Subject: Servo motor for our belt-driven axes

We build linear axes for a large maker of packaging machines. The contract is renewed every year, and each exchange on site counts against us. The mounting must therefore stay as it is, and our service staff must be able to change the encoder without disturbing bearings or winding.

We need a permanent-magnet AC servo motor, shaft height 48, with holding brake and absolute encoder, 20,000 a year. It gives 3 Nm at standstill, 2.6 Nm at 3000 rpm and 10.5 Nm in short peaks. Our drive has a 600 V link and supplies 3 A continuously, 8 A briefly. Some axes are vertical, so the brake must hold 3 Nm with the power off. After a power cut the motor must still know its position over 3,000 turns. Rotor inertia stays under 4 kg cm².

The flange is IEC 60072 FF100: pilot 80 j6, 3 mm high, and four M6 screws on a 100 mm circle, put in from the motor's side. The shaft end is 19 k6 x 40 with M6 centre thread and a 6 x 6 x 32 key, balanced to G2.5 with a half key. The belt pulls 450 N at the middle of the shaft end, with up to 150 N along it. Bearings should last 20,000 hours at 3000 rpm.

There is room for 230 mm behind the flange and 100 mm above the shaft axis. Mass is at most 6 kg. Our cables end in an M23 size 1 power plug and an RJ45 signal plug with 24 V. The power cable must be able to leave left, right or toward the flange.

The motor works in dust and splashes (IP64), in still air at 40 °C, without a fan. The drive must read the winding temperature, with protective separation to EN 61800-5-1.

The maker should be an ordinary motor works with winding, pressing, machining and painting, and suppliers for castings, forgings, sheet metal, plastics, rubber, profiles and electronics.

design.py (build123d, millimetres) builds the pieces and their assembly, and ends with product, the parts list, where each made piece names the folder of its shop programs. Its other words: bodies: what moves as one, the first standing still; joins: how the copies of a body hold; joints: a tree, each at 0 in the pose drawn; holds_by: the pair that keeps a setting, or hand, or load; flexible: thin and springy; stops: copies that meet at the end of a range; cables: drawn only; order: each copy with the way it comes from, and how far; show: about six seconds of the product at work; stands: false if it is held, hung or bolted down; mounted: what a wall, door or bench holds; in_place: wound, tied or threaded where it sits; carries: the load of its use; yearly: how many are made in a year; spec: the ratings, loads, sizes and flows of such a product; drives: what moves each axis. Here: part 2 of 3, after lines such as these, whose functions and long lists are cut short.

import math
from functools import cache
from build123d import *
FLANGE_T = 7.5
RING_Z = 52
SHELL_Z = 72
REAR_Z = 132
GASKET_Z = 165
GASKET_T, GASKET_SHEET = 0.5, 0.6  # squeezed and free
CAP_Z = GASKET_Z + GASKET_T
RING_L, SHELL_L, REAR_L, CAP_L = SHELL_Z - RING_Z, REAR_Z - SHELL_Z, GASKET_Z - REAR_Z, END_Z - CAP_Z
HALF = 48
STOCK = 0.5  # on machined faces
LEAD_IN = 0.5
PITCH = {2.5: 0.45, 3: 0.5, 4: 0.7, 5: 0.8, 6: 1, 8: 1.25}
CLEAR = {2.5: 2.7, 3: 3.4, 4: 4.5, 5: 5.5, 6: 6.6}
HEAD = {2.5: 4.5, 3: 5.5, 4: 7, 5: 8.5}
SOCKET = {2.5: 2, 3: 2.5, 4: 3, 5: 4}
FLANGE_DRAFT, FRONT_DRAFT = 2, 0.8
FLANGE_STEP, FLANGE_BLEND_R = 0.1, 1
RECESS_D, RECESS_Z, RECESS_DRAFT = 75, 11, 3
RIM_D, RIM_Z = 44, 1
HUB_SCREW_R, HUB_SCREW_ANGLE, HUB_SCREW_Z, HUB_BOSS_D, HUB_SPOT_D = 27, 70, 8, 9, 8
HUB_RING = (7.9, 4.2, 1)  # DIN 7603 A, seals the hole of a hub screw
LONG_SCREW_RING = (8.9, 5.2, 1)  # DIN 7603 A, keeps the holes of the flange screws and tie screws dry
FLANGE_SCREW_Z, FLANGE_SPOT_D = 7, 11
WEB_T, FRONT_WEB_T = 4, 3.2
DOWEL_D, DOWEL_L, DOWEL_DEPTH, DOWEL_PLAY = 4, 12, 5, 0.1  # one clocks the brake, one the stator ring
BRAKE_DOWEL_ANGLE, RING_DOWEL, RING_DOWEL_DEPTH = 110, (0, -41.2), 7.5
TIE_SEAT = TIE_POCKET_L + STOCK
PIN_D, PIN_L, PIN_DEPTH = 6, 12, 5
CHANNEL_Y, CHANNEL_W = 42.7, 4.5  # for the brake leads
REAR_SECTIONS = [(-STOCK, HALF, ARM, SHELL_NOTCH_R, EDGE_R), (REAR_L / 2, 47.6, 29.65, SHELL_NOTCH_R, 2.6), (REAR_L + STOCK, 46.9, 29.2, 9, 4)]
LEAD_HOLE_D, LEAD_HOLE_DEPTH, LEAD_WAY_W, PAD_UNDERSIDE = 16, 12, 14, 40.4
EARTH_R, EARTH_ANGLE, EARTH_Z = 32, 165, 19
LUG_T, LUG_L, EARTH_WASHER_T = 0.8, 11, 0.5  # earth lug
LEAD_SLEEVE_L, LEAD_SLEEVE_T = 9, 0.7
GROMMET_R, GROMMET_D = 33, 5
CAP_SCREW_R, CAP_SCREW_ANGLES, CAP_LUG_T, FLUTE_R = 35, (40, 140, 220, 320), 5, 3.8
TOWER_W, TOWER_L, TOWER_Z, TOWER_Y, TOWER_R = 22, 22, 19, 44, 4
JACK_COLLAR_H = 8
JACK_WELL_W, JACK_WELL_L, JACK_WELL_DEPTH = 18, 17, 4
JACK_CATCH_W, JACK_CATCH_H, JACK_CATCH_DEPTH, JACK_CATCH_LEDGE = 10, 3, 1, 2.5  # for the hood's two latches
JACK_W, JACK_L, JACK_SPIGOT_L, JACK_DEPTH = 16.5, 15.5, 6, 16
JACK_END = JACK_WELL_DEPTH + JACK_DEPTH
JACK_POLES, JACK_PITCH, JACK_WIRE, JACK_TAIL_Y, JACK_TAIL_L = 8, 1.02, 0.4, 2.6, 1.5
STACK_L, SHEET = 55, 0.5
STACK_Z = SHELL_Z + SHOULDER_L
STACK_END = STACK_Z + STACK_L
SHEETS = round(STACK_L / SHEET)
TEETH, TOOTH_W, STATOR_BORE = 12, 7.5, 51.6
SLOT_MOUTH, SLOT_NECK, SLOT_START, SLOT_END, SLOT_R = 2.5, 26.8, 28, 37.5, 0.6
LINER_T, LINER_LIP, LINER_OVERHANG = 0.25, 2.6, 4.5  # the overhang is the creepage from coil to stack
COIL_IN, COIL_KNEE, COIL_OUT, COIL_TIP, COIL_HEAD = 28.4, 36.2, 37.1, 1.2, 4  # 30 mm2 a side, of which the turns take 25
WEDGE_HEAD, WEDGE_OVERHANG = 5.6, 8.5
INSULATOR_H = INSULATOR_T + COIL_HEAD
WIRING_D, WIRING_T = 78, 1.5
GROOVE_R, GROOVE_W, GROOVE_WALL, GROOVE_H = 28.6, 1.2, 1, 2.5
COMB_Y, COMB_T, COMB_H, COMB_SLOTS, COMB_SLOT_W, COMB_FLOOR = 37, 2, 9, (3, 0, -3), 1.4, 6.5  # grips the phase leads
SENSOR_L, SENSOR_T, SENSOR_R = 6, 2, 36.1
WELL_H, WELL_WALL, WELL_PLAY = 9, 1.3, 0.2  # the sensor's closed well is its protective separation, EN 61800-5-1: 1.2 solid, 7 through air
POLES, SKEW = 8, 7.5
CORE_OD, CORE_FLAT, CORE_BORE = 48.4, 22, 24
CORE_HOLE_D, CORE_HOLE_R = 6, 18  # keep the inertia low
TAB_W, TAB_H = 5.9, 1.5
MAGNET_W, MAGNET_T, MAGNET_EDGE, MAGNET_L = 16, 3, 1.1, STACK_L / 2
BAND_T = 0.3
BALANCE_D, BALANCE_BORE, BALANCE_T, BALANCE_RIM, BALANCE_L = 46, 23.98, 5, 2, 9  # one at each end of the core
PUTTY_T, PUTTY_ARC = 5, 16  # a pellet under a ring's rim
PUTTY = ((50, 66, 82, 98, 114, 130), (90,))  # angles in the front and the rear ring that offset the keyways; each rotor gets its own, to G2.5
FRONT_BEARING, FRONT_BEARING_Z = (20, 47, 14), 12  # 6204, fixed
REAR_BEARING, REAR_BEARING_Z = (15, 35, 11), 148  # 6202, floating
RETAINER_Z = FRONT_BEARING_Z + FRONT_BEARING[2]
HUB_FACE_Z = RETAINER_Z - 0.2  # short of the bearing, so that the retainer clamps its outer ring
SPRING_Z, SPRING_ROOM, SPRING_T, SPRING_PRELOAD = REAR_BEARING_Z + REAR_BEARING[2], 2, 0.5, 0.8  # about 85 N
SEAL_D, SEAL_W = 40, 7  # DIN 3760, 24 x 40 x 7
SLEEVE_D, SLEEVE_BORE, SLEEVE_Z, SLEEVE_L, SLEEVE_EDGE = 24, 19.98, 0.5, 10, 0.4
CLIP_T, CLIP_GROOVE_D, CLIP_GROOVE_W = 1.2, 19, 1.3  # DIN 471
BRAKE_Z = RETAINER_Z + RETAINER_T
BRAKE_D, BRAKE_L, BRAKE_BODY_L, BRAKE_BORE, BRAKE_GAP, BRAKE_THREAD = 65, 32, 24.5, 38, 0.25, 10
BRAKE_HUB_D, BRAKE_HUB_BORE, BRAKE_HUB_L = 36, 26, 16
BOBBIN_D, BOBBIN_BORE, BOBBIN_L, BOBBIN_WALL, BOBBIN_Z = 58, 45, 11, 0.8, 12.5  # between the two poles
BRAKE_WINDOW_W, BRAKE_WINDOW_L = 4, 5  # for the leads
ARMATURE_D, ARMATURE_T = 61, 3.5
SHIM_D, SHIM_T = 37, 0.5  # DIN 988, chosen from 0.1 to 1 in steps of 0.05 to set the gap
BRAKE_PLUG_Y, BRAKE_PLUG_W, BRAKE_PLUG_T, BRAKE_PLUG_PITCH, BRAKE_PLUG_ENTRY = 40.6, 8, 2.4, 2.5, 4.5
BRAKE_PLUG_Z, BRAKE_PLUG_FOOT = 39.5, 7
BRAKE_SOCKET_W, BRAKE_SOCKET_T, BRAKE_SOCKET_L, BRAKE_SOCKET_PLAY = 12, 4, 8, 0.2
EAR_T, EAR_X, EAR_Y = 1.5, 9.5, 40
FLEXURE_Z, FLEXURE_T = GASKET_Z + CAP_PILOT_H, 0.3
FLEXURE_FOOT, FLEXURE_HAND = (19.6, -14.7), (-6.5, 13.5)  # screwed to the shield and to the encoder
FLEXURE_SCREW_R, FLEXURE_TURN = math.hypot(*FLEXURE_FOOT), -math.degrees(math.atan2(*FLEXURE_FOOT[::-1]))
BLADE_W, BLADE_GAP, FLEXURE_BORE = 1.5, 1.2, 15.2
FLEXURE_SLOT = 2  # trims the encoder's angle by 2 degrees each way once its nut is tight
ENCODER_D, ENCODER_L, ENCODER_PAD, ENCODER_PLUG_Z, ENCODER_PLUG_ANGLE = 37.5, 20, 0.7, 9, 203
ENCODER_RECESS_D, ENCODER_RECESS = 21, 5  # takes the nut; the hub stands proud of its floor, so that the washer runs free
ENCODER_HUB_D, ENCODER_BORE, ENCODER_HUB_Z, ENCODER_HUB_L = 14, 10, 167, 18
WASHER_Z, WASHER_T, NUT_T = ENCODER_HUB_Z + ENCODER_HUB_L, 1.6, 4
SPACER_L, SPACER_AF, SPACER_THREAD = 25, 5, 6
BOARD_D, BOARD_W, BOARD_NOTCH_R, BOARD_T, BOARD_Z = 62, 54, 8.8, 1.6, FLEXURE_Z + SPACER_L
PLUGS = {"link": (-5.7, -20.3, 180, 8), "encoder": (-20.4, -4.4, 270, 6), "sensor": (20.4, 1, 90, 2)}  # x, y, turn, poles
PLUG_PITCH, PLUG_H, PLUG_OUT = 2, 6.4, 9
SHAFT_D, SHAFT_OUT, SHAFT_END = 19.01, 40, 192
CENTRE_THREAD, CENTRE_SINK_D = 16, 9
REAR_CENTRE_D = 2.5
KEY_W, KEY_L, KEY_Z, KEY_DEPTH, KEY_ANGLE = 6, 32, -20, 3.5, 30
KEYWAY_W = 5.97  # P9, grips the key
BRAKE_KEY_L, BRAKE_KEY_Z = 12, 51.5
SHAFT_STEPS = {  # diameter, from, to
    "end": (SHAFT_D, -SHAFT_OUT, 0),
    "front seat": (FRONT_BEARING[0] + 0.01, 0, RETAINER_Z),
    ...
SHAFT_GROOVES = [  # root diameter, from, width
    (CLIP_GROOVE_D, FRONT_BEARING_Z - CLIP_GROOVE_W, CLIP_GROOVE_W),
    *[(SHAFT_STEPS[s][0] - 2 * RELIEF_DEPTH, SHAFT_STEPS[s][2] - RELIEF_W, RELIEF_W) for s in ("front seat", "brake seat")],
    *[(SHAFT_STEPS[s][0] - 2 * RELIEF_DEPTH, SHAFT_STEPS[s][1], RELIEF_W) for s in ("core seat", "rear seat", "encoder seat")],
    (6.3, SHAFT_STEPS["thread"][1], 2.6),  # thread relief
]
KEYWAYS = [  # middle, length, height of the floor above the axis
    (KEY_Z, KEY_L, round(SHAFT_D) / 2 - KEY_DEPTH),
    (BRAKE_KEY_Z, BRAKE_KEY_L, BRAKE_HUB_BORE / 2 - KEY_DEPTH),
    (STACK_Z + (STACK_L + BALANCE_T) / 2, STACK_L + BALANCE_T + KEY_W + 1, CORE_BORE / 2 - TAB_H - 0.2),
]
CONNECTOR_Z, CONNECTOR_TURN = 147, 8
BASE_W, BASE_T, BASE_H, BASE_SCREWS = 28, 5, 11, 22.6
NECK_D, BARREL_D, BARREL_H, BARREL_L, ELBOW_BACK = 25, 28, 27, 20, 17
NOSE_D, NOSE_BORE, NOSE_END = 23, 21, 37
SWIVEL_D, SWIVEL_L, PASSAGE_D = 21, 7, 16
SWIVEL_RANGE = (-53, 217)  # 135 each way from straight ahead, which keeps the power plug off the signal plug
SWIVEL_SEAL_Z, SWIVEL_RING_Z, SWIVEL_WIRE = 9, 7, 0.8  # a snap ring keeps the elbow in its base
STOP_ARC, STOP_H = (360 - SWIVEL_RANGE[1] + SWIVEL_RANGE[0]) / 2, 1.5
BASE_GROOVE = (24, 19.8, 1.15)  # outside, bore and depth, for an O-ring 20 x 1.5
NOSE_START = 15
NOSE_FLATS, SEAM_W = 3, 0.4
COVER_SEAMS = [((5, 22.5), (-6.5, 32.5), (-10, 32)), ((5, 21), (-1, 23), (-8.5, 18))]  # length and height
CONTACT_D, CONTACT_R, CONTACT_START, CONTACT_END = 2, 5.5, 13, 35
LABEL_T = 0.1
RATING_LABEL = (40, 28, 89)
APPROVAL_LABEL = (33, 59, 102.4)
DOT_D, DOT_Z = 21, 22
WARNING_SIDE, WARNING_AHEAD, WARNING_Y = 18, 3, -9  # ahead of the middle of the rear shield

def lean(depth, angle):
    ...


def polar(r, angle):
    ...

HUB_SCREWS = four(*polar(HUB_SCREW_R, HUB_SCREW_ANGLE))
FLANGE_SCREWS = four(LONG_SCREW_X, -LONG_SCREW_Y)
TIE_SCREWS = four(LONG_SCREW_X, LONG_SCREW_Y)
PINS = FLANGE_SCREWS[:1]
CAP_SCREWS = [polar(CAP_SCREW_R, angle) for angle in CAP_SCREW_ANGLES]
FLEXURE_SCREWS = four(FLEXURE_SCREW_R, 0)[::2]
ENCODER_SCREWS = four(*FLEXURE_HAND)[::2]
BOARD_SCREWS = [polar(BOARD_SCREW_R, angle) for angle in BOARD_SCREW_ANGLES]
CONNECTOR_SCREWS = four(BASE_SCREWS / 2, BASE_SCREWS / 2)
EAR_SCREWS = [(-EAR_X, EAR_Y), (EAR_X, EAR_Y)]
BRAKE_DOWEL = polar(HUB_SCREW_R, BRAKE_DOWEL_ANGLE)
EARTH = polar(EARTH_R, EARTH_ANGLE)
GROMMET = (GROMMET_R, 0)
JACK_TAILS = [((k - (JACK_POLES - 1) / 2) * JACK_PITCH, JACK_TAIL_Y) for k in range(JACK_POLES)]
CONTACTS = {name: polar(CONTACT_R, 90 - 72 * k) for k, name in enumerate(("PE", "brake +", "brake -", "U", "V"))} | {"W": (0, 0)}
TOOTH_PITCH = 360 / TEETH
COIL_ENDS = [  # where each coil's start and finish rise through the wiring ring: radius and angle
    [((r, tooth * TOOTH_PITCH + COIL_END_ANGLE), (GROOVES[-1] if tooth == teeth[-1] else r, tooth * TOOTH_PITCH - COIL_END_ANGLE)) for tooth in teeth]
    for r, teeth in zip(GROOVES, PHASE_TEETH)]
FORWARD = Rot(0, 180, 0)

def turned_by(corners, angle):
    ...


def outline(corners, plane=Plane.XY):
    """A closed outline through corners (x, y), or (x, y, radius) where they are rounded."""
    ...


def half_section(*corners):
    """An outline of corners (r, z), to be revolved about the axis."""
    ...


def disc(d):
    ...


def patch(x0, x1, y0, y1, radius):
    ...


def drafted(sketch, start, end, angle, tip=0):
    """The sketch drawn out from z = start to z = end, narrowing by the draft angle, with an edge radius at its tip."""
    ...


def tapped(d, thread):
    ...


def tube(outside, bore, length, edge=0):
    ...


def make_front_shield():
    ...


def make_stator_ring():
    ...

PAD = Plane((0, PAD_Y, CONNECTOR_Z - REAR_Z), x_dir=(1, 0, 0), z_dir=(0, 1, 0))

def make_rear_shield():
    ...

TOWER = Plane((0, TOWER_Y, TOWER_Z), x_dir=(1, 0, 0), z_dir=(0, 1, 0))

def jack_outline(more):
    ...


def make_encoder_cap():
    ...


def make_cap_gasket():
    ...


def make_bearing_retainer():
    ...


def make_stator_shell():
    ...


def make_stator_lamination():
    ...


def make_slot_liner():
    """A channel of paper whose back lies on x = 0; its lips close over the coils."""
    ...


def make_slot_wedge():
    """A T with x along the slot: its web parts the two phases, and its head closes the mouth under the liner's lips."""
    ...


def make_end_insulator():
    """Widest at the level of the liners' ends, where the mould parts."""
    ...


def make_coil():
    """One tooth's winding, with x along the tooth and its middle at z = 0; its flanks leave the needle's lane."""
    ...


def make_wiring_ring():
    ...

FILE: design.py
def make_temperature_sensor():
    with BuildPart() as sensor:
        extrude(patch(-SENSOR_T / 2, SENSOR_T / 2, -SENSOR_L / 2, SENSOR_L / 2, 0.5), SENSOR_T)
    return sensor.part


# Rotor

def shaft_contour(more=None):
    """Corners (r, z) from the output end to the encoder end; each step has a lead-in on the side that parts come from."""
    corners, steps = [], list(SHAFT_STEPS.items())
    for k, (name, (d, start, end)) in enumerate(steps):
        r = d / 2 + (more or {}).get(name, 0)
        before, after = (steps[i][1][0] if 0 <= i < len(steps) else 0 for i in (k - 1, k + 1))
        edge = 0.8 if 0 in (before, after) else 0.3
        corners += [(r - edge, start), (r, start + edge)] if before < d else [(r, start)]
        corners += [(r, end - edge), (r - edge, end)] if after < d else [(r, end)]
    return corners


def make_shaft():
    with BuildPart() as shaft:
        revolve(half_section((0, -SHAFT_OUT), *shaft_contour(), (0, SHAFT_END)), Axis.Z)
        for root, start, width in SHAFT_GROOVES:
            with Locations((0, 0, start)):
                add(tube(root + 3, root, width), mode=Mode.SUBTRACT)
        with Locations(Pos(0, 0, -SHAFT_OUT) * FORWARD):
            add(tapped(6, CENTRE_THREAD), mode=Mode.SUBTRACT)
            CounterSinkHole(6 / 2, CENTRE_SINK_D / 2, CENTRE_THREAD, 60)
        revolve(half_section((0, SHAFT_END), (REAR_CENTRE_D / 2, SHAFT_END), (0, SHAFT_END - lean(REAR_CENTRE_D / 2, 60))), Axis.Z, mode=Mode.SUBTRACT)
        for middle, length, floor in KEYWAYS:
            with BuildSketch(Plane((0, floor, middle), x_dir=(0, 0, 1), z_dir=(0, 1, 0))):
                SlotOverall(length, KEYWAY_W)
            extrude(amount=KEY_W, mode=Mode.SUBTRACT)
    return shaft.part


def make_seal_sleeve():
    return tube(SLEEVE_D, SLEEVE_BORE, SLEEVE_L, SLEEVE_EDGE)


POCKET_HALF = MAGNET_W / 2 + 0.3
NUB_X = math.sqrt((CORE_OD / 2) ** 2 - POCKET_HALF ** 2)
CORE_OUTLINE = [c for k in range(POLES) for c in turned_by(
    [(NUB_X, -POCKET_HALF, 0.25), (CORE_FLAT, -POCKET_HALF, 0.25), (CORE_FLAT, POCKET_HALF, 0.25), (NUB_X, POCKET_HALF, 0.25)], 360 * k / POLES + SKEW / 2)]
CORE_HOLES = [polar(CORE_HOLE_R, 360 * (k + 0.5) / POLES + SKEW / 2) for k in range(POLES)]


def make_rotor_lamination():
    """The magnet seats stand half the skew from the tab, so the second row is the same sheet turned over."""
    with BuildPart() as lamination:
        with BuildSketch():
            add(outline(CORE_OUTLINE))
            Circle(CORE_BORE / 2, mode=Mode.SUBTRACT)
            add(patch(-TAB_W / 2, TAB_W / 2, CORE_BORE / 2 - TAB_H, CORE_BORE / 2 + 1, 0.3))
            with Locations(*CORE_HOLES):
                Circle(CORE_HOLE_D / 2, mode=Mode.SUBTRACT)
        extrude(amount=SHEET)
    return lamination.part


def make_magnet():
    with BuildPart() as magnet:
        with BuildSketch():
            with BuildLine():
                Polyline((MAGNET_EDGE, MAGNET_W / 2), (0, MAGNET_W / 2), (0, -MAGNET_W / 2), (MAGNET_EDGE, -MAGNET_W / 2))
                ThreePointArc((MAGNET_EDGE, -MAGNET_W / 2), (MAGNET_T, 0), (MAGNET_EDGE, MAGNET_W / 2))
            make_face()
        extrude(amount=MAGNET_L, dir=(0, 0, 1))
    return magnet.part


def make_rotor_band():
    return tube(2 * (CORE_FLAT + MAGNET_T + BAND_T), 2 * (CORE_FLAT + MAGNET_T), STACK_L)


BALANCE_CUT = [(BALANCE_D / 2 - BALANCE_RIM, BALANCE_L), (BALANCE_D / 2 - BALANCE_RIM, BALANCE_T), (BALANCE_BORE / 2 + LEAD_IN, BALANCE_T),
               (BALANCE_BORE / 2, BALANCE_T - LEAD_IN), (BALANCE_BORE / 2, LEAD_IN), (BALANCE_BORE / 2 + LEAD_IN, 0)]


def make_balance_ring():
    """Its back lies on the core, and its rim holds the putty."""
    r = BALANCE_D / 2
    with BuildPart() as ring:
        revolve(half_section(*BALANCE_CUT, (r - LEAD_IN, 0), (r, LEAD_IN), (r, BALANCE_L - LEAD_IN), (r - LEAD_IN, BALANCE_L)), Axis.Z)
    return ring.part


def make_balance_putty():
    rim, height = BALANCE_D / 2 - BALANCE_RIM, BALANCE_L - BALANCE_T
    with BuildPart() as pellet:
        section = half_section((rim - PUTTY_T, 0), (rim, 0, 0.4), (rim, height), (rim - PUTTY_T, height, 1))
        revolve(Rot(0, 0, 0.1 - PUTTY_ARC / 2) * section, Axis.Z, PUTTY_ARC - 0.2)
    return pellet.part


def make_key(length, jacking_hole=False):
    with BuildPart() as key:
        with BuildSketch():
            SlotOverall(length, KEY_W)
        extrude(amount=KEY_W)
        chamfer(key.edges().filter_by(Plane.XY), 0.3)
        if jacking_hole:
            with Locations((0, 0, KEY_W)):
                CounterSinkHole(1.25, 1.6, counter_sink_angle=90)
    return key.part


# Bearings, seal, springs

def make_bearing_ring(bearing, outer):
    bore, outside, width = bearing
    between = round(bore + 0.32 * (outside - bore), 1)
    with BuildPart() as ring:
        add(tube(outside, between, width) if outer else tube(between, bore, width))
        chamfer(ring.edges().filter_by(GeomType.CIRCLE).group_by(SortBy.RADIUS)[-1 if outer else 0], 0.3)
        with Locations((0, 0, width / 2)):
            Torus(between / 2 + width / 6, width / 4, mode=Mode.ADD if outer else Mode.SUBTRACT)  # the balls in their raceway
    return ring.part


def make_shaft_seal():
    rim, lip = SEAL_D / 2 + 0.05, SLEEVE_D / 2 - 0.2
    with BuildPart() as seal:
        revolve(half_section((rim, 0), (rim, SEAL_W - 0.6), (rim - 0.6, SEAL_W), (lip + 1.2, SEAL_W), (lip, 3.5), (lip + 0.8, 2.5), (lip + 2.6, 2.5, 0.6),
                             (lip + 3, 4.5, 0.8), (rim - 1.8, 4.5, 0.8), (rim - 1.5, 0)), Axis.Z)
    return seal.part


def make_circlip():
    with BuildPart() as clip:
        with BuildSketch():
            with Locations((0, -0.5)):
                Circle(CLIP_GROOVE_D / 2 + 2.1)
            add(patch(-5, 5, 8, CLIP_GROOVE_D / 2 + 3.8, 1.5))
            Circle(CLIP_GROOVE_D / 2, mode=Mode.SUBTRACT)
            Rectangle(2, CLIP_GROOVE_D, align=(Align.CENTER, Align.MIN), mode=Mode.SUBTRACT)
            with Locations((-3, 11.3), (3, 11.3)):
                Circle(1, mode=Mode.SUBTRACT)
        extrude(amount=CLIP_T)
    return clip.part


def make_wave_spring():
    """Three waves with flat crests, a little higher than their room."""
    inside, outside, rise = 14, 17.3, SPRING_ROOM + SPRING_PRELOAD - SPRING_T
    with BuildPart() as wave:
        for angle, height in ((0, 0), (6, 0), (18, 0.2), (30, 0.5), (42, 0.8), (54, 1), (66, 1), (78, 0.8), (90, 0.5), (102, 0.2), (114, 0), (120, 0)):
            with BuildSketch(Plane.XZ.rotated((0, 0, angle))):
                with Locations((inside, height * rise)):
                    Rectangle(outside - inside, SPRING_T, align=Align.MIN)
        loft(ruled=True)
    with BuildPart() as spring:
        with PolarLocations(0, 3):
            add(wave.part)
    return spring.part


def make_o_ring(bore, cord):
    with BuildPart() as ring:
        Torus((bore + cord) / 2, cord / 2)
    return ring.part


# Brake and encoder

def make_brake_body():
    with BuildPart() as body:
        add(tube(BRAKE_D, BRAKE_BORE, BRAKE_BODY_L, LEAD_IN))
        with Locations((0, 0, BOBBIN_Z)):
            add(tube(BOBBIN_D, BOBBIN_BORE, BRAKE_BODY_L - BOBBIN_Z), mode=Mode.SUBTRACT)
        with BuildSketch(Plane((0, BOBBIN_D / 2 - 1, BOBBIN_Z + BRAKE_WINDOW_L / 2 + 0.5), x_dir=(0, 0, 1), z_dir=(0, 1, 0))):
            SlotOverall(BRAKE_WINDOW_L, BRAKE_WINDOW_W)
        extrude(amount=BRAKE_D - BOBBIN_D, mode=Mode.SUBTRACT)
        with Locations(*HUB_SCREWS):
            Hole(4 / 2, BRAKE_THREAD + 1)
        with Locations(BRAKE_DOWEL):
            Hole((DOWEL_D + DOWEL_PLAY) / 2, DOWEL_DEPTH + 1)
    return body.part


def make_brake_bobbin():
    with BuildPart() as bobbin:
        add(tube(BOBBIN_D, BOBBIN_BORE, BOBBIN_L))
        with Locations((0, 0, BOBBIN_WALL)):
            add(tube(BOBBIN_D + 1, BOBBIN_BORE + 2 * BOBBIN_WALL, BOBBIN_L - 2 * BOBBIN_WALL), mode=Mode.SUBTRACT)
    return bobbin.part


def make_brake_coil():
    return tube(BOBBIN_D - 2 * BOBBIN_WALL, BOBBIN_BORE + 2 * BOBBIN_WALL, BOBBIN_L - 2 * BOBBIN_WALL)


def make_brake_hub():
    """Hub, flat spring and armature, with the armature's face at z = 0."""
    back = BRAKE_L - BRAKE_BODY_L - BRAKE_GAP
    bore, neck = BRAKE_HUB_BORE / 2, BRAKE_HUB_D / 2
    with BuildPart() as hub:
        revolve(half_section((bore, back - BRAKE_HUB_L), (neck, back - BRAKE_HUB_L), (neck, back - 3), (27, back - 3), (27, back),
                             (bore + LEAD_IN, back), (bore, back - LEAD_IN)), Axis.Z)
        add(tube(ARMATURE_D, BRAKE_BORE, ARMATURE_T))
        add(tube(52, 42, back - 3))
        with Locations((0, bore, 0)):
            Box(KEY_W + 0.03, 2 * (KEY_W - KEY_DEPTH + 0.3), 2 * BRAKE_HUB_L, mode=Mode.SUBTRACT)
    return hub.part


def make_brake_shim():
    return tube(SHIM_D, BRAKE_HUB_BORE + 0.1, SHIM_T)


def plug_nose(more=0):
    """One corner is cut off, as a key."""
    x, y = BRAKE_PLUG_W / 2 + more, BRAKE_PLUG_T / 2 + more
    return outline([(-x, -y), (x, -y), (x, y - 1), (x - 1, y), (-x, y)])


def make_brake_plug():
    """On the brake's rim over the window of its leads; its nose runs along z."""
    tip = RING_Z - EAR_T + BRAKE_PLUG_ENTRY - BRAKE_PLUG_Z
    with BuildPart() as plug:
        extrude(plug_nose(), tip)
        chamfer(plug.faces().sort_by(Axis.Z)[-1].edges(), 0.4)
        with BuildSketch():
            add(patch(-BRAKE_PLUG_W / 2 - 1, BRAKE_PLUG_W / 2 + 1, BRAKE_D / 2 - BRAKE_PLUG_Y - 2, BRAKE_PLUG_T / 2, 1))
            with Locations((0, -BRAKE_PLUG_Y)):
                Circle(BRAKE_D / 2, mode=Mode.SUBTRACT)
        extrude(amount=BRAKE_PLUG_FOOT)
    return plug.part


def make_brake_socket():
    """Its ears lie on the stator ring at z = 0; the contacts inside are left out"""
    with BuildPart() as socket:
        with BuildSketch():
            SlotOverall(BRAKE_SOCKET_W - BRAKE_SOCKET_PLAY, BRAKE_SOCKET_T - BRAKE_SOCKET_PLAY)
        extrude(amount=BRAKE_SOCKET_L)
        with BuildSketch():
            SlotOverall(2 * EAR_X, BRAKE_SOCKET_T - BRAKE_SOCKET_PLAY)
            with Locations(*[(x, y - BRAKE_PLUG_Y) for x, y in EAR_SCREWS]):
                Circle(2.4)
                Circle(CLEAR[2.5] / 2, mode=Mode.SUBTRACT)
        extrude(amount=-EAR_T)
        extrude(Pos(0, 0, -EAR_T) * plug_nose(0.05), BRAKE_PLUG_ENTRY + 0.5, mode=Mode.SUBTRACT)
        add(drafted(plug_nose(0.4), -EAR_T, 0.6 - EAR_T, 32), mode=Mode.SUBTRACT)
    return socket.part


def make_encoder_body():
    """Two pads at z = 0 keep it off the flexure's blades."""
    with BuildPart() as body:
        with Locations((0, 0, ENCODER_PAD)):
            add(tube(ENCODER_D, ENCODER_HUB_D + 0.1, ENCODER_L, LEAD_IN))
        extrude(Pos(0, 0, ENCODER_PAD + ENCODER_L) * disc(ENCODER_RECESS_D), -ENCODER_RECESS, mode=Mode.SUBTRACT)
        with Locations(Rot(0, 0, ENCODER_PLUG_ANGLE - FLEXURE_TURN) * Pos(ENCODER_D / 2 + 1, 0, ENCODER_PLUG_Z)):
            Box(7, 6, 6)  # keyed plug of its lead
        with Locations(*ENCODER_SCREWS):
            Cylinder(2.5, ENCODER_PAD, align=(Align.CENTER, Align.CENTER, Align.MIN))
            Hole(2.5 / 2, 6)
    return body.part


def make_encoder_hub():
    return tube(ENCODER_HUB_D, ENCODER_BORE, ENCODER_HUB_L, 0.3)


def make_encoder_flexure():
    """From each foot a blade runs to a corner of the middle plate, and from there another, square to it, to a hand on the encoder."""
    (foot_x, foot_y), (hand_x, hand_y), half = FLEXURE_FOOT, FLEXURE_HAND, BLADE_W / 2
    x, y, end = foot_x - half, hand_y - half, BLADE_GAP / 2 - 0.05
    side = [(1.5, BLADE_GAP - y, 2), (12, -5.5, 4), (x - BLADE_GAP, 3, 2), (x - BLADE_GAP, y - 3, end), (x, y - 3, end),
            (x, foot_y), (foot_x + half, foot_y), (foot_x + half, hand_y + half, 2), (hand_x, hand_y + half), (hand_x, y),
            (x - 3, y, end), (x - 3, y - BLADE_GAP, end)]
    with BuildPart() as flexure:
        with BuildSketch() as sketch:
            add(outline(side + [(-a, -b, *radius) for a, b, *radius in side]))
            with Locations(*ENCODER_SCREWS):
                Circle(2.7)
            with PolarLocations(FLEXURE_SCREW_R, 2, -FLEXURE_TURN):
                SlotCenterToCenter(FLEXURE_SLOT, 6, rotation=90)
            roots = [v for v in sketch.vertices() if abs(abs(abs(v.X) - foot_x) - half) < 0.001 and v.X * v.Y < 0
                     or abs(abs(abs(v.Y) - hand_y) - half) < 0.001 and v.X * v.Y < 0]
            fillet(roots, 0.6)
            Circle(FLEXURE_BORE / 2, mode=Mode.SUBTRACT)
            with PolarLocations(FLEXURE_SCREW_R, 2, -FLEXURE_TURN):
                SlotCenterToCenter(FLEXURE_SLOT, CLEAR[3], rotation=90, mode=Mode.SUBTRACT)
            with Locations(*ENCODER_SCREWS):
                Circle(CLEAR[2.5] / 2, mode=Mode.SUBTRACT)
        extrude(amount=FLEXURE_T)
    return flexure.part


def board_outline():
    """Notched for the backs of the cap's flutes."""
    with BuildSketch() as sketch:
        Circle(BOARD_D / 2)
        Rectangle(BOARD_W, BOARD_W, mode=Mode.INTERSECT)
        with Locations(*CAP_SCREWS):
            Circle(BOARD_NOTCH_R, mode=Mode.SUBTRACT)
    return sketch.sketch


def make_interface_board():
    with BuildPart() as board:
        extrude(board_outline(), BOARD_T)
        with Locations(*BOARD_SCREWS):
            Hole(CLEAR[2.5] / 2)
    return board.part


def make_board_spacer():
    with BuildPart() as spacer:
        with BuildSketch():
            RegularPolygon(SPACER_AF / 2, 6, major_radius=False)
        extrude(amount=SPACER_L)
        extrude(disc(2.5), -SPACER_THREAD)
        with Locations((0, 0, SPACER_L)):
            Hole(2.5 / 2, SPACER_THREAD)
    return spacer.part


def make_plug(poles):
    """A side-entry header with its latched plug in; the lead leaves toward -y."""
    half = poles * PLUG_PITCH / 2
    with BuildPart() as plug:
        extrude(patch(-half - 1.9, half + 1.9, -5, 3, 0.3), PLUG_H)
        extrude(Pos(0, 0, 1) * patch(-half - 0.9, half + 0.9, -PLUG_OUT, 0, 0.3), PLUG_H - 2)
    return plug.part


def make_signal_socket():
    """RJ45 to IEC 60603-7; the collar's top is at z = 0."""
    floor = -JACK_WELL_DEPTH
    with BuildPart() as socket:
        extrude(patch(-TOWER_W / 2, TOWER_W / 2, -TOWER_L / 2, TOWER_L / 2, TOWER_R), -JACK_COLLAR_H)
        extrude(patch(-JACK_WELL_W / 2, JACK_WELL_W / 2, -JACK_WELL_L / 2, JACK_WELL_L / 2, 2.5), floor, mode=Mode.SUBTRACT)
        chamfer(socket.faces().sort_by(Axis.Z)[-1].edges(), LEAD_IN)
        with PolarLocations(0, 2):
            with Locations((0, TOWER_L / 2, -JACK_CATCH_LEDGE - JACK_CATCH_H / 2)):
                Box(JACK_CATCH_W, 2 * JACK_CATCH_DEPTH, JACK_CATCH_H, mode=Mode.SUBTRACT)
        add(drafted(jack_outline(0.55), -JACK_COLLAR_H, -JACK_COLLAR_H - JACK_SPIGOT_L, RECESS_DRAFT))
        extrude(Pos(0, 0, floor) * jack_outline(-1), -JACK_DEPTH)
        with BuildSketch(Plane.XY.offset(floor)):
            with Locations((0, 1.5)):
                Rectangle(11.9, 6.9)
            with Locations((0, -2.5)):
                Rectangle(6.3, 2)
                Rectangle(4.1, 5)
        extrude(amount=2 - JACK_DEPTH, mode=Mode.SUBTRACT)
        with BuildSketch(Plane.XY.offset(floor)):
            with Locations(*JACK_TAILS):
                Rectangle(JACK_WIRE, JACK_WIRE)
        extrude(amount=-JACK_DEPTH, mode=Mode.SUBTRACT)
    return socket.part


def make_signal_contact():
    """A spring finger of the socket, with its tail through the floor."""
    middle = [(0, -JACK_END - JACK_TAIL_L), (0, 3 - JACK_END), (2, -JACK_WELL_DEPTH - 3)]
    with BuildPart() as finger:
        extrude(outline([(y + JACK_WIRE / 2, z) for y, z in middle] + [(y - JACK_WIRE / 2, z) for y, z in middle[::-1]], Plane.YZ), JACK_WIRE / 2, both=True)
    return finger.part


# Power connector: z is the swivel axis, x the barrel

def make_connector_base():
    with BuildPart() as base:
        revolve(half_section((0, 0), (BASE_W, 0), (BASE_W, BASE_T), (17, BASE_T), (NECK_D / 2, BASE_H), (0, BASE_H)), Axis.Z)
        extrude(patch(-BASE_W / 2, BASE_W / 2, -BASE_W / 2, BASE_W / 2, 2.7), BASE_H, mode=Mode.INTERSECT)
        with Locations((0, 0, BASE_H)):
            CounterBoreHole(PASSAGE_D / 2, SWIVEL_D / 2, SWIVEL_L)
            with Locations(*CONNECTOR_SCREWS):
                CounterBoreHole(3.2 / 2, 3.1, BASE_H - BASE_T)
        add(tube(*BASE_GROOVE), mode=Mode.SUBTRACT)
        add(ring_groove(), mode=Mode.SUBTRACT)
        # Stop of the swivel
        with Locations(Rot(0, 0, CONNECTOR_TURN + SWIVEL_RANGE[1] + STOP_ARC / 2)):
            add(swivel_stop(SWIVEL_D / 2 + 0.5))
    return base.part


def ring_groove(inward=0):
    """Half in the base and half in the spigot, where it is deeper, so that the ring can close to go in."""
    height = SWIVEL_WIRE + 0.1
    return Pos(0, 0, SWIVEL_RING_Z - height / 2) * tube(SWIVEL_D + height, SWIVEL_D - height - 2 * inward, height)


def make_swivel_ring():
    with BuildPart() as ring:
        Torus(SWIVEL_D / 2, SWIVEL_WIRE / 2, major_angle=340)
    return ring.part


def swivel_stop(outside):
    floor = BASE_H - SWIVEL_L
    with BuildPart() as stop:
        revolve(half_section((PASSAGE_D / 2, floor), (outside, floor), (outside, floor + STOP_H), (PASSAGE_D / 2, floor + STOP_H)), Axis.Z, STOP_ARC)
    return stop.part


def make_connector_elbow():
    side, spigot = NECK_D / 2, SWIVEL_D / 2 - 0.05
    barrel = Plane.YZ.shift_origin((0, 0, BARREL_H))
    with BuildPart() as elbow:
        # Faceted back under the barrel's crown
        extrude(outline([(-ELBOW_BACK, -5, 1), (-8, -side - 0.2, 3), (10, -side - 0.2), (10, side + 0.2), (-8, side + 0.2, 3), (-ELBOW_BACK, 5, 1)],
                        Plane.XY.offset(BASE_H)), BARREL_H + BARREL_D / 2)
        with BuildSketch(barrel):
            Circle(BARREL_D / 2)
            Rectangle(BARREL_D, BARREL_H, align=(Align.CENTER, Align.MAX))
        extrude(amount=BARREL_L, both=True, mode=Mode.INTERSECT)
        extrude(outline([(-7, BASE_H), (11, BASE_H), (11, BARREL_H - 6), (1, BARREL_H - 6), (-7, BASE_H + 5)], Plane.XZ), BARREL_D, both=True, mode=Mode.SUBTRACT)
        with BuildSketch(barrel.offset(10)):
            Circle(BARREL_D / 2)
        extrude(amount=BARREL_L - 10)
        chamfer(elbow.edges().group_by(Axis.X)[-1], 0.8)
        # Neck and swivel spigot with its seal groove
        foot = BASE_H - SWIVEL_L + STOP_H + 0.2
        revolve(half_section((0, foot), (spigot, foot), (spigot, SWIVEL_SEAL_Z - 0.7), (spigot - 0.75, SWIVEL_SEAL_Z - 0.7), (spigot - 0.75, SWIVEL_SEAL_Z + 0.7),
                             (spigot, SWIVEL_SEAL_Z + 0.7), (spigot, BASE_H), (side, BASE_H), (side, BARREL_H), (0, BARREL_H)), Axis.Z)
        with Locations(Pos(0, 0, 0.2) * Rot(0, 0, -STOP_ARC / 2)):
            add(swivel_stop(spigot))
        add(ring_groove(SWIVEL_WIRE / 2), mode=Mode.SUBTRACT)
        # Passage for the leads
        extrude(disc(PASSAGE_D), BARREL_H + 6, mode=Mode.SUBTRACT)
        with BuildSketch(barrel):
            Circle(PASSAGE_D / 2 + 0.5)
        extrude(amount=BARREL_L, mode=Mode.SUBTRACT)
        with BuildSketch(barrel.offset(NOSE_START)):
            Circle(NOSE_D / 2)
        extrude(amount=BARREL_L, mode=Mode.SUBTRACT)
        # Seams of the cover, on both cheeks
        for cheek in (-side - 1, side - SEAM_W):
            for seam in COVER_SEAMS:
                strip = [(x, z + SEAM_W / 2) for x, z in seam] + [(x, z - SEAM_W / 2) for x, z in seam[::-1]]
                extrude(outline(strip, Plane.XZ.offset(cheek)), 1 + SEAM_W, mode=Mode.SUBTRACT)
    return elbow.part


def make_connector_nose():
    """The plated sleeve that the cable's plug locks on, along z from its root."""
    r, collar, length = NOSE_D / 2, BARREL_L - NOSE_START, NOSE_END - NOSE_START
    with BuildPart() as nose:
        revolve(half_section((NOSE_BORE / 2, 0), (r, 0), (r, collar), (r + 1.2, collar), (r + 1.2, collar + 3), (r + 0.5, collar + 3), (r + 0.5, collar + 4),
                             (r + 1, collar + 4), (r + 1, collar + 10), (r, collar + 11), (r, length - LEAD_IN), (r - LEAD_IN, length), (NOSE_BORE / 2, length)), Axis.Z)
        with PolarLocations(r + 1.3, NOSE_FLATS, 90):
            with Locations((0, 0, collar + 4)):
                Box(2, 10, 8, align=(Align.CENTER, Align.CENTER, Align.MIN), mode=Mode.SUBTRACT)  # for the plug's quick lock
    return nose.part


def make_connector_insert():
    length = NOSE_END - NOSE_START
    with BuildPart() as insert:
        extrude(disc(NOSE_BORE), length)
        with Locations((0, 0, length)):
            Hole(NOSE_BORE / 2 - 0.8, 12)
        with Locations((0, NOSE_BORE / 2 - 1.2, length / 2)):
            Box(2, 1.6, length)  # key
        with Locations(*CONTACTS.values()):
            Hole(CONTACT_D / 2)
    return insert.part


def make_contact():
    with BuildPart() as pin:
        extrude(disc(CONTACT_D), CONTACT_END - CONTACT_START)
        fillet(pin.edges().sort_by(Axis.Z)[-1], 0.8)
    return pin.part


# Small parts

def make_earth_lug():
    with BuildPart() as lug:
        with BuildSketch():
            Circle(4)
            Rectangle(LUG_L, 3, align=(Align.MIN, Align.CENTER))
            Circle(4.3 / 2, mode=Mode.SUBTRACT)
        extrude(amount=LUG_T)
        with Locations((LUG_L - 2.5, 0, 1.8)):
            Cylinder(1.7, 5, rotation=(0, 90, 0))
    return lug.part

def make_lead_sleeve():
    """Lines the hole in the pad; the brake leads leave through its notch."""
    with BuildPart() as sleeve:
        add(tube(LEAD_HOLE_D - 0.1, LEAD_HOLE_D - 0.1 - 2 * LEAD_SLEEVE_T, LEAD_SLEEVE_L))
        extrude(patch(-4, 5, 0, LEAD_HOLE_D, 0.5), LEAD_SLEEVE_L - 3, mode=Mode.SUBTRACT)
    return sleeve.part


def make_grommet():
    r = GROMMET_D / 2
    with BuildPart() as grommet:
        revolve(half_section((1.1, -1), (r + 1, -1), (r + 1, 0), (r, 0), (r, WEB_T), (r + 1, WEB_T), (r + 0.3, WEB_T + 1), (1.1, WEB_T + 1)), Axis.Z)
    return grommet.part


def make_spring_pin(d, length):
    with BuildPart() as pin:
        add(tube(d, 0.6 * d, length, 0.3))
        Box(d, 0.6, length, align=(Align.MIN, Align.CENTER, Align.MIN), mode=Mode.SUBTRACT)
    return pin.part


def make_screw(d, length, lobed=False):
    with BuildPart() as screw:
        revolve(half_section((0, -length), (0.38 * d, -length), (d / 2, 0.12 * d - length), (d / 2, 0), (HEAD[d] / 2, 0),
                             (HEAD[d] / 2, 0.9 * d), (0.45 * HEAD[d], d), (0, d)), Axis.Z)
        with BuildSketch(Plane.XY.offset(d)):
            if lobed:
                Circle(0.46 * d)
                with PolarLocations(0.48 * d, 6):
                    Circle(0.16 * d, mode=Mode.SUBTRACT)
            else:
                RegularPolygon(SOCKET[d] / 2, 6, major_radius=False)
        extrude(amount=-0.55 * d, mode=Mode.SUBTRACT)
    return screw.part


def make_encoder_nut():
    with BuildPart() as nut:
        with BuildSketch():
            RegularPolygon(13 / 2, 6, major_radius=False)
            Circle(8 / 2, mode=Mode.SUBTRACT)
        extrude(amount=NUT_T)
    return nut.part


def make_sealing_ring():
    return tube(*HUB_RING)


def make_screw_seal():
    return tube(*LONG_SCREW_RING)


def make_earth_washer():
    return tube(9, 4.3, EARTH_WASHER_T)


def make_encoder_washer():
    return tube(16, 8.4, WASHER_T)


def label(sketch):
    with BuildPart() as film:
        extrude(sketch, LABEL_T)
    return film.part


def make_rating_label():
    width, length, _ = RATING_LABEL
    return label(patch(-length / 2, length / 2, -width / 2, width / 2, 1))


def make_approval_label():
    width, length, _ = APPROVAL_LABEL
    return label(patch(-length / 2, length / 2, -width / 2, width / 2, 1))


def make_warning_label():
    return label(outline([(*polar(WARNING_SIDE / math.sqrt(3), 90 + 120 * k), 1) for k in range(3)]))


def make_round_label():
    return label(disc(DOT_D))


# Places

MOTOR = Location(Plane((0, 0, HALF), x_dir=(-1, 0, 0), z_dir=(0, 1, 0)))
ROTOR = MOTOR * Rot(0, 0, KEY_ANGLE)
CONNECTOR = MOTOR * Pos(0, 0, REAR_Z) * Location(PAD)
ELBOW = CONNECTOR * Rot(0, 0, CONNECTOR_TURN)
BARREL = ELBOW * Pos(0, 0, BARREL_H) * Location(Plane.YZ)
BOARD = MOTOR * Pos(0, 0, BOARD_Z)
FLEXURE = MOTOR * Pos(0, 0, FLEXURE_Z) * Rot(0, 0, FLEXURE_TURN)
JACK = MOTOR * Pos(0, 0, CAP_Z) * Location(TOWER) * Pos(0, 0, JACK_COLLAR_H)
LUG = MOTOR * Pos(*EARTH, REAR_Z + EARTH_Z) * Rot(0, 0, EARTH_ANGLE + 55) * FORWARD
BALANCE_RINGS = [ROTOR * Pos(0, 0, STACK_Z) * FORWARD, ROTOR * Pos(0, 0, STACK_END)]
MAGNET_ANGLES = [360 * k / POLES + (0.5 - row) * SKEW for row in (0, 1) for k in range(POLES)]
ON_TOP = Location(Plane((0, 0, 0), x_dir=(0, 0, 1), z_dir=(0, 1, 0)))
ON_SIDE = Rot(0, 0, 90) * ON_TOP
ENCODER_Z = FLEXURE_Z + FLEXURE_T
HEAD_Z = STACK_END + INSULATOR_H
REAR_SLOPE = math.degrees(math.atan2(HALF - REAR_SECTIONS[2][1], REAR_L + 2 * STOCK))

SCREWS = {  # thread, length, hexalobular socket
    "Flange screw": (5, 55, True), "Tie screw": (5, 90, True), "Hub screw": (4, 30, True), "Cap screw": (4, 12, False),
    "Connector screw": (3, 10, False), "Earth screw": (4, 8, False), "Flexure screw": (3, 6, False),
    "Encoder screw": (2.5, 5, False), "Board screw": (2.5, 5, False), "Ear screw": (2.5, 6, False),
}


def at(z, x=0, y=0):
    return MOTOR * Pos(x, y, z)


def plug_place(name):
    x, y, turn, _ = PLUGS[name]
    return BOARD * Pos(x, y, BOARD_T) * Rot(0, 0, turn)


if __name__ == "__main__":
    stator_sheet, rotor_sheet = make_stator_lamination(), make_rotor_lamination()
    liner, insulator, coil, magnet = make_slot_liner(), make_end_insulator(), make_coil(), make_magnet()
    wedge, balance_ring, putty, spacer = make_slot_wedge(), make_balance_ring(), make_balance_putty(), make_board_spacer()
    pin, dowel, contact, finger = make_spring_pin(PIN_D, PIN_L), make_spring_pin(DOWEL_D, DOWEL_L), make_contact(), make_signal_contact()
    sealing_ring, screw_seal = make_sealing_ring(), make_screw_seal()
    screw = {name: make_screw(*sizes) for name, sizes in SCREWS.items()}
    assembly = Compound(children=[
        at(0) * make_front_shield(),  # Front shield-1
        at(RING_Z) * make_stator_ring(),  # Stator ring-1
        at(SHELL_Z) * make_stator_shell(),  # Stator shell-1
        at(REAR_Z) * make_rear_shield(),  # Rear shield-1
        at(CAP_Z) * make_encoder_cap(),  # Encoder cap-1
        at((GASKET_Z + CAP_Z - GASKET_SHEET) / 2) * make_cap_gasket(),  # Cap gasket-1
        *[at(STACK_Z + k * SHEET) * stator_sheet for k in range(SHEETS)],  # Stator lamination
        *[at(STACK_Z - LINER_OVERHANG) * Rot(0, 0, (k + 0.5) * TOOTH_PITCH) * Pos(SLOT_END, 0) * liner for k in range(TEETH)],  # Slot liner
        at(STACK_Z) * FORWARD * insulator,  # End insulator-1
        at(STACK_END) * insulator,  # End insulator-2
        *[at(STACK_Z + STACK_L / 2) * Rot(0, 0, k * TOOTH_PITCH) * Pos(COIL_IN, 0) * coil for k in range(TEETH)],  # Stator coil
        *[at(STACK_Z - WEDGE_OVERHANG) * Rot(0, 0, (k + 0.5) * TOOTH_PITCH) * wedge for k in range(TEETH)],  # Slot wedge
        at(HEAD_Z) * make_wiring_ring(),  # Wiring ring-1
        at(HEAD_Z + WIRING_T, SENSOR_R) * make_temperature_sensor(),  # Temperature sensor-1
        at(HUB_FACE_Z - DOWEL_DEPTH, *BRAKE_DOWEL) * dowel,  # Dowel-1
        at(RING_Z - DOWEL_DEPTH, *RING_DOWEL) * dowel,  # Dowel-2
        *[at(z, x, y) * pin for z in (SHELL_Z - PIN_DEPTH, REAR_Z + PIN_DEPTH - PIN_L) for x, y in PINS],  # Spring pin
        ROTOR * make_shaft(),  # Shaft-1
        ROTOR * Pos(0, KEYWAYS[0][2], KEY_Z) * ON_TOP * make_key(KEY_L, True),  # Shaft key-1
        ROTOR * Pos(0, KEYWAYS[1][2], BRAKE_KEY_Z) * ON_TOP * make_key(BRAKE_KEY_L),  # Brake key-1
        at(SLEEVE_Z) * make_seal_sleeve(),  # Seal sleeve-1
        *[ROTOR * Pos(0, 0, STACK_Z + k * SHEET) * rotor_sheet for k in range(SHEETS // 2)],  # Rotor lamination
        *[ROTOR * Pos(0, 0, STACK_Z + (k + 1) * SHEET) * FORWARD * rotor_sheet for k in range(SHEETS // 2, SHEETS)],  # Rotor lamination
        *[ROTOR * Rot(0, 0, angle) * Pos(CORE_FLAT, 0, STACK_Z + k // POLES * MAGNET_L) * magnet for k, angle in enumerate(MAGNET_ANGLES)],  # Rotor magnet
        at(STACK_Z) * make_rotor_band(),  # Rotor band-1
        *[place * balance_ring for place in BALANCE_RINGS],  # Balance ring
        *[place * Rot(0, 0, angle) * Pos(0, 0, BALANCE_T) * putty for place, angles in zip(BALANCE_RINGS, PUTTY) for angle in angles],  # Balance putty
        at(FRONT_BEARING_Z) * make_bearing_ring(FRONT_BEARING, False),  # Front bearing inner-1
        at(FRONT_BEARING_Z) * make_bearing_ring(FRONT_BEARING, True),  # Front bearing outer-1
        at(REAR_BEARING_Z) * make_bearing_ring(REAR_BEARING, False),  # Rear bearing inner-1
        at(REAR_BEARING_Z) * make_bearing_ring(REAR_BEARING, True),  # Rear bearing outer-1
        at(FRONT_BEARING_Z - CLIP_T) * make_circlip(),  # Circlip-1
        at(RETAINER_Z) * make_bearing_retainer(),  # Bearing retainer-1
        at(SPRING_Z - SPRING_PRELOAD / 2) * make_wave_spring(),  # Wave spring-1
        at(RIM_Z) * make_shaft_seal(),  # Shaft seal-1
        at(BRAKE_Z) * make_brake_body(),  # Brake body-1
        at(BRAKE_Z + BOBBIN_Z) * make_brake_bobbin(),  # Brake bobbin-1
        at(BRAKE_Z + BOBBIN_Z + BOBBIN_WALL) * make_brake_coil(),  # Brake coil-1
        ROTOR * Pos(0, 0, BRAKE_Z + BRAKE_BODY_L + BRAKE_GAP) * make_brake_hub(),  # Brake hub-1
        at(BRAKE_Z + BRAKE_L) * make_brake_shim(),  # Brake shim-1
        at(BRAKE_PLUG_Z, 0, BRAKE_PLUG_Y) * make_brake_plug(),  # Brake plug-1
        at(RING_Z, 0, BRAKE_PLUG_Y) * make_brake_socket(),  # Brake socket-1
        FLEXURE * Pos(0, 0, FLEXURE_T) * make_encoder_body(),  # Encoder body-1
        at(ENCODER_HUB_Z) * make_encoder_hub(),  # Encoder hub-1
        FLEXURE * make_encoder_flexure(),  # Encoder flexure-1
        at(WASHER_Z) * make_encoder_washer(),  # Encoder washer-1
        at(WASHER_Z + WASHER_T) * make_encoder_nut(),  # Encoder nut-1
        BOARD * make_interface_board(),  # Interface board-1
        *[at(FLEXURE_Z, x, y) * spacer for x, y in BOARD_SCREWS],  # Board spacer
        plug_place("link") * make_plug(8),  # Eight-pole plug-1
        plug_place("encoder") * make_plug(6),  # Six-pole plug-1
        plug_place("sensor") * make_plug(2),  # Two-pole plug-1
        JACK * make_signal_socket(),  # Signal socket-1
        *[JACK * Pos(x, y) * finger for x, y in JACK_TAILS],  # Signal contact
        at(GASKET_Z - WEB_T, *GROMMET) * make_grommet(),  # Grommet-1
        LUG * make_earth_lug(),  # Earth lug-1
        LUG * Pos(0, 0, LUG_T) * make_earth_washer(),  # Earth washer-1
        CONNECTOR * Pos(0, 0, -LEAD_SLEEVE_L) * make_lead_sleeve(),  # Lead sleeve-1
        CONNECTOR * make_connector_base(),  # Connector base-1
        CONNECTOR * Pos(0, 0, BASE_GROOVE[2] / 2) * make_o_ring(20, 1.5),  # Connector O-ring-1
        ELBOW * make_connector_elbow(),  # Connector elbow-1
        ELBOW * Pos(0, 0, SWIVEL_SEAL_Z) * make_o_ring(19.2, 1),  # Swivel seal-1
        ELBOW * Pos(0, 0, SWIVEL_RING_Z) * make_swivel_ring(),  # Swivel ring-1
        BARREL * Pos(0, 0, NOSE_START) * make_connector_nose(),  # Connector nose-1
        BARREL * Pos(0, 0, NOSE_START) * make_connector_insert(),  # Connector insert-1
        *[BARREL * Pos(x, y, CONTACT_START) * contact for x, y in CONTACTS.values()],  # Connector contact
        *[at(FLANGE_SCREW_Z, x, y) * FORWARD * screw_seal for x, y in FLANGE_SCREWS],  # Screw seal
        *[at(RING_Z + TIE_SEAT, x, y) * FORWARD * screw_seal for x, y in TIE_SCREWS],  # Screw seal
        *[at(FLANGE_SCREW_Z - LONG_SCREW_RING[2], x, y) * FORWARD * screw["Flange screw"] for x, y in FLANGE_SCREWS],  # Flange screw
        *[at(RING_Z + TIE_SEAT - LONG_SCREW_RING[2], x, y) * FORWARD * screw["Tie screw"] for x, y in TIE_SCREWS],  # Tie screw
        *[at(HUB_SCREW_Z, x, y) * FORWARD * sealing_ring for x, y in HUB_SCREWS],  # Sealing ring
        *[at(HUB_SCREW_Z - HUB_RING[2], x, y) * FORWARD * screw["Hub screw"] for x, y in HUB_SCREWS],  # Hub screw
        *[at(CAP_Z + CAP_LUG_T, x, y) * screw["Cap screw"] for x, y in CAP_SCREWS],  # Cap screw
        *[CONNECTOR * Pos(x, y, BASE_T) * screw["Connector screw"] for x, y in CONNECTOR_SCREWS],  # Connector screw
        LUG * Pos(0, 0, LUG_T + EARTH_WASHER_T) * screw["Earth screw"],  # Earth screw-1
        *[at(RING_Z - EAR_T, x, y) * FORWARD * screw["Ear screw"] for x, y in EAR_SCREWS],  # Ear screw
        *[at(ENCODER_Z, x, y) * screw["Flexure screw"] for x, y in FLEXURE_SCREWS],  # Flexure screw
        *[FLEXURE * Pos(x, y) * FORWARD * screw["Encoder screw"] for x, y in ENCODER_SCREWS],  # Encoder screw
        *[BOARD * Pos(x, y, BOARD_T) * screw["Board screw"] for x, y in BOARD_SCREWS],  # Board screw
        at(RATING_LABEL[2], 0, HALF) * ON_TOP * make_rating_label(),  # Rating label-1
        at(APPROVAL_LABEL[2], -HALF) * ON_SIDE * make_approval_label(),  # Approval label-1
        at(REAR_Z + REAR_L / 2, -REAR_SECTIONS[1][1], WARNING_Y) * ON_SIDE * Rot(0, REAR_SLOPE, 0) * Pos(-WARNING_AHEAD, 0) * make_warning_label(),  # Warning label-1
        at(DOT_Z, 0, HALF - FLANGE_STEP - lean(DOT_Z - FLANGE_T, FRONT_DRAFT)) * ON_TOP * Rot(0, FRONT_DRAFT, 0) * make_round_label(),  # Round label-1
    ])

PAINT = "#454a48 paint"
BRAKE = "permanent-magnet holding brake 4 Nm, 24 V 12 W, 65 x 32: magnet body with two-pole plug"
ENCODER = "absolute multiturn encoder 24 + 12 bit, 5 V 0.6 W, to 120 C, 37.5 with hollow shaft 10"
SIGNAL = "shielded RJ45 socket with two 24 V contacts, in a zinc collar for a latched IP67 hood"
POWER = "M23 swivel angle connector, size 1, 6 pins, 630 V 28 A"


def bought_screw(name):
    d, length, lobed = SCREWS[name]
    finish = PAINT if name in ("Tie screw", "Cap screw", "Connector screw") else "zinc steel"
    if not lobed:
        return {"bought": f"ISO4762 M{d}x{length}", "finish": finish}
    return {"bought": f"hexalobular socket cap screw ISO 14579 M{d}x{length}", "material": "bolt steel 23MnB4", "finish": finish,
            "threads": [{"male": True, "d": d, "pitch": PITCH[d], "from": [0, 0, 0], "to": [0, 0, -length]}]}


def tapped_holes(d, places, depth):
    return [{"male": False, "d": d, "pitch": PITCH[d], "from": [x, y, 0], "to": [x, y, depth]} for x, y in places]


def copies(name, count, first=1):
    return [f"{name}-{k}" for k in range(first, first + count)]


def point(x, y, z, frame=MOTOR):
    return [round(v, 2) for v in (frame * Pos(x, y, z)).position]


def way(x, y, z, frame=MOTOR):
    return [round(v, 4) for v in ((frame * Pos(x, y, z)).position - frame.position).normalized()]


def stop(where, heading, frame=MOTOR, body="housing"):
    """A point on a lead's way."""
    return [body, point(*where, frame), way(*heading, frame)]


def lead(d, colour, *stops):
    return {"d": d, "finish": f"{colour} plastic", "through": list(stops)}


def from_contact(name, depth=LEAD_SLEEVE_L):
    """From a pin's crimp, round the elbow and down through the pad."""
    across, up = CONTACTS[name]
    return [stop((CONTACT_START, across, BARREL_H + up), (-1, 0, 0), ELBOW, "elbow"),
            stop((-up, across, BARREL_H - 11), (0, 0, -1), ELBOW, "elbow"),
            stop((-up, across, -depth), (0, 0, -1), CONNECTOR)]


def phase_lead(name, colour, start, slot):
    """Free to twist as far as the comb, which stands right under the pad; behind it, it is welded to its first coil."""
    height = HEAD_Z + COMB_FLOOR + 0.8
    return lead(1.5, colour, *from_contact(name, 0), stop((slot, COMB_Y, height), (0, -1, 0)),
                *[stop((*polar(*start), HEAD_Z + z), (0, 0, -1)) for z in (WIRING_T + GROOVE_H + 0.5, 0)])


def jumper(finish, start, colour):
    """Sleeved wire from one coil to another, in its groove of the wiring ring."""
    (r, a), (_, b) = finish, start
    count = math.ceil((a - b) / 25)
    angles = [a - 5 - (a - b - 10) * k / count for k in range(count + 1)]
    return lead(0.9, colour, stop((*polar(r, a), HEAD_Z), (0, 0, 1)),
                *[stop((*polar(r, angle), HEAD_Z + WIRING_T + 1.4), (*polar(1, angle - 90), 0)) for angle in angles],
                stop((*polar(r, b), HEAD_Z), (0, 0, -1)))


def brake_lead(name, colour, side):
    """From its pin through the shell's channel to the socket in the stator ring."""
    ahead = (0, 0, -1)
    return lead(1.3, colour, *from_contact(name, 0.4), stop((0.7 * side, CHANNEL_Y, REAR_Z + 4), ahead),
                *[stop((0.7 * side, CHANNEL_Y + 0.7, z), ahead) for z in (STACK_END, SHELL_Z - 3)],
                stop((side * BRAKE_PLUG_PITCH / 2, BRAKE_PLUG_Y, RING_Z + BRAKE_SOCKET_L), ahead))


def brake_tail(colour, side):
    """From the brake's coil through its window into the foot of its plug."""
    z = BRAKE_Z + BOBBIN_Z + 3
    return lead(1.3, colour, *[stop((side * BRAKE_PLUG_PITCH / 2, y, z), (0, 1, 0)) for y in (BOBBIN_D / 2 - BOBBIN_WALL, BRAKE_D / 2)])


def plug_end(name, x=0):
    return stop((x, -PLUG_OUT, PLUG_H / 2), (0, 1, 0), plug_place(name))


def sensor_lead(side):
    """Straight out of the well, through the grommet and over the board's edge."""
    y, back = side / 2, (0, 0, 1)
    return lead(0.8, "white", stop((SENSOR_R, y, HEAD_Z + WIRING_T + SENSOR_T), back), stop((SENSOR_R, y, HEAD_Z + WELL_H), back),
                *[stop((GROMMET_R, y, z), back) for z in (GASKET_Z - WEB_T - 2, GASKET_Z + 2, BOARD_Z)], plug_end("sensor", side * PLUG_PITCH / 2))


def put(names, heading, travel):
    return {"put": [names] if isinstance(names, str) else names, "from": heading, "travel": travel}


FRONT, REAR, ABOVE, SIDE = [0, -1, 0], [0, 1, 0], [0, 0, 1], [1, 0, 0]
STATOR_SHEETS, ROTOR_SHEETS = copies("Stator lamination", SHEETS), copies("Rotor lamination", SHEETS)
LINERS, COILS, MAGNETS = copies("Slot liner", TEETH), copies("Stator coil", TEETH), copies("Rotor magnet", 2 * POLES)
WEDGES, SCREW_SEALS = copies("Slot wedge", TEETH), copies("Screw seal", 8)
FRONT_PUTTY, REAR_PUTTY = copies("Balance putty", len(PUTTY[0])), copies("Balance putty", len(PUTTY[1]), len(PUTTY[0]) + 1)
BOARD_PLUGS = ["Eight-pole plug-1", "Six-pole plug-1", "Two-pole plug-1"]
ELBOW_PARTS = ["Connector elbow-1", "Swivel seal-1", "Swivel ring-1", "Connector nose-1", "Connector insert-1", *copies("Connector contact", len(CONTACTS))]
PHASES = {"U": "black", "V": "brown", "W": "grey"}
STAR = [ends[-1][1] for ends in COIL_ENDS]

product = {
    "name": "AC servo motor 1FK7042 with brake and absolute encoder",
    "yearly": 20000,
    "pieces": {
        "Front shield": {"folder": "front_shield", "material": "aluminium A380", "finish": PAINT, "inside": "aluminium"},
        "Stator ring": {"folder": "stator_ring", "material": "aluminium A380", "finish": PAINT},
        "Stator shell": {"folder": "stator_shell", "material": "aluminium 6063-T6", "finish": PAINT},
        "Rear shield": {"folder": "rear_shield", "material": "aluminium A380", "finish": PAINT},
        "Encoder cap": {"folder": "encoder_cap", "material": "aluminium A380", "finish": PAINT},
        "Cap gasket": {"folder": "cap_gasket", "material": "rubber FKM", "finish": "black rubber"},
        # The strip of both laminations is bought coated with insulating bonding varnish
        "Stator lamination": {"folder": "stator_lamination", "material": "electrical steel M400-50A", "finish": "steel"},
        "Rotor lamination": {"folder": "rotor_lamination", "material": "electrical steel M400-50A", "finish": "steel"},
        # Both lie on the class F winding; PPS is V0 without additives
        "End insulator": {"folder": "end_insulator", "material": "PPS-GF40", "finish": "#e6dcc3 plastic"},
        "Wiring ring": {"folder": "wiring_ring", "material": "PPS-GF40", "finish": "#e6dcc3 plastic"},
        "Balance ring": {"folder": "balance_ring", "material": "aluminium 6061-T6", "finish": "aluminium"},
        "Shaft": {"folder": "shaft", "material": "steel C45", "finish": "steel"},
        "Seal sleeve": {"folder": "seal_sleeve", "material": "bearing steel 100Cr6", "finish": "steel"},
        "Bearing retainer": {"folder": "bearing_retainer", "material": "stainless steel 304", "finish": "stainless steel"},
        "Encoder flexure": {"folder": "encoder_flexure", "material": "stainless spring steel 301", "finish": "stainless steel"},
        "Interface board": {"folder": "interface_board", "material": "FR4", "finish": "green plastic"},
        "Rating label": {"folder": "rating_label", "material": "PET", "finish": "#c9cdcc plastic"},
        "Approval label": {"folder": "approval_label", "material": "PET", "finish": "#c9cdcc plastic"},
        "Warning label": {"folder": "warning_label", "material": "PET", "finish": "#d9b23a plastic"},
        "Round label": {"folder": "round_label", "material": "PET", "finish": "#c4473c plastic"},
        "Stator coil": {"bought": "enamelled copper winding wire 0.5, class F, 83 turns", "material": "copper", "finish": "copper", "grams": 23},
        "Slot liner": {"bought": "aramid paper slot liner 0.25, creased, class H", "finish": "#e8dfc0 plastic", "grams": 0.5},
        "Slot wedge": {"bought": "glass-epoxy T slot wedge, class F, cut to 72", "finish": "#b9c48a plastic", "grams": 3.6},
        "Balance putty": {"bought": "two-part epoxy balancing putty, class F", "finish": "#5a6f8c plastic", "grams": 0.24},
        "Temperature sensor": {"bought": "Pt1000 winding temperature sensor with double-insulated PTFE leads, tested at 4 kV", "finish": "white plastic", "grams": 0.1},
        "Rotor magnet": {"bought": "NdFeB N33UH magnet segment 16 x 3 x 27.5", "finish": "nickel", "grams": 7.9},
        "Rotor band": {"bought": "glass fibre banding tape with epoxy", "finish": "#d8c9a0 plastic", "grams": 5},
        "Shaft key": {"bought": "parallel key DIN 6885 A 6x6x32", "material": "steel", "finish": "steel"},
        "Brake key": {"bought": "parallel key DIN 6885 A 6x6x12", "material": "steel", "finish": "steel"},
        "Front bearing inner": {"bought": "BEARING 6204"},
        "Front bearing outer": {"bought": "BEARING 6204"},
        "Rear bearing inner": {"bought": "BEARING 6202"},
        "Rear bearing outer": {"bought": "BEARING 6202"},
        "Circlip": {"bought": "circlip DIN 471 20x1.2", "material": "spring steel", "finish": "blackened steel", "flexible": True},
        "Wave spring": {"bought": "wave spring washer 34.6 x 28 x 0.5, 2.8 high, for bearing preload", "material": "spring steel", "finish": "blackened steel", "flexible": True},
        "Spring pin": {"bought": "spring pin ISO 8752 6x12", "material": "spring steel", "finish": "blackened steel"},
        "Dowel": {"bought": "spring pin ISO 8752 4x12", "material": "spring steel", "finish": "blackened steel"},
        "Shaft seal": {"bought": "radial shaft seal DIN 3760 24x40x7 FKM", "material": "rubber FKM", "finish": "#1d5a48 plastic", "grams": 9},
        "Connector O-ring": {"bought": "ORING 20x1.5", "material": "rubber FKM"},
        "Grommet": {"bought": "grommet for a 5 hole in a 4 wall", "material": "rubber FKM", "finish": "black rubber"},
        "Brake body": {"bought": BRAKE, "finish": "zinc steel", "grams": 315, "threads": tapped_holes(4, HUB_SCREWS, BRAKE_THREAD)},
        "Brake bobbin": {"bought": BRAKE, "finish": "black plastic", "grams": 4},
        "Brake coil": {"bought": BRAKE, "finish": "copper", "grams": 50},
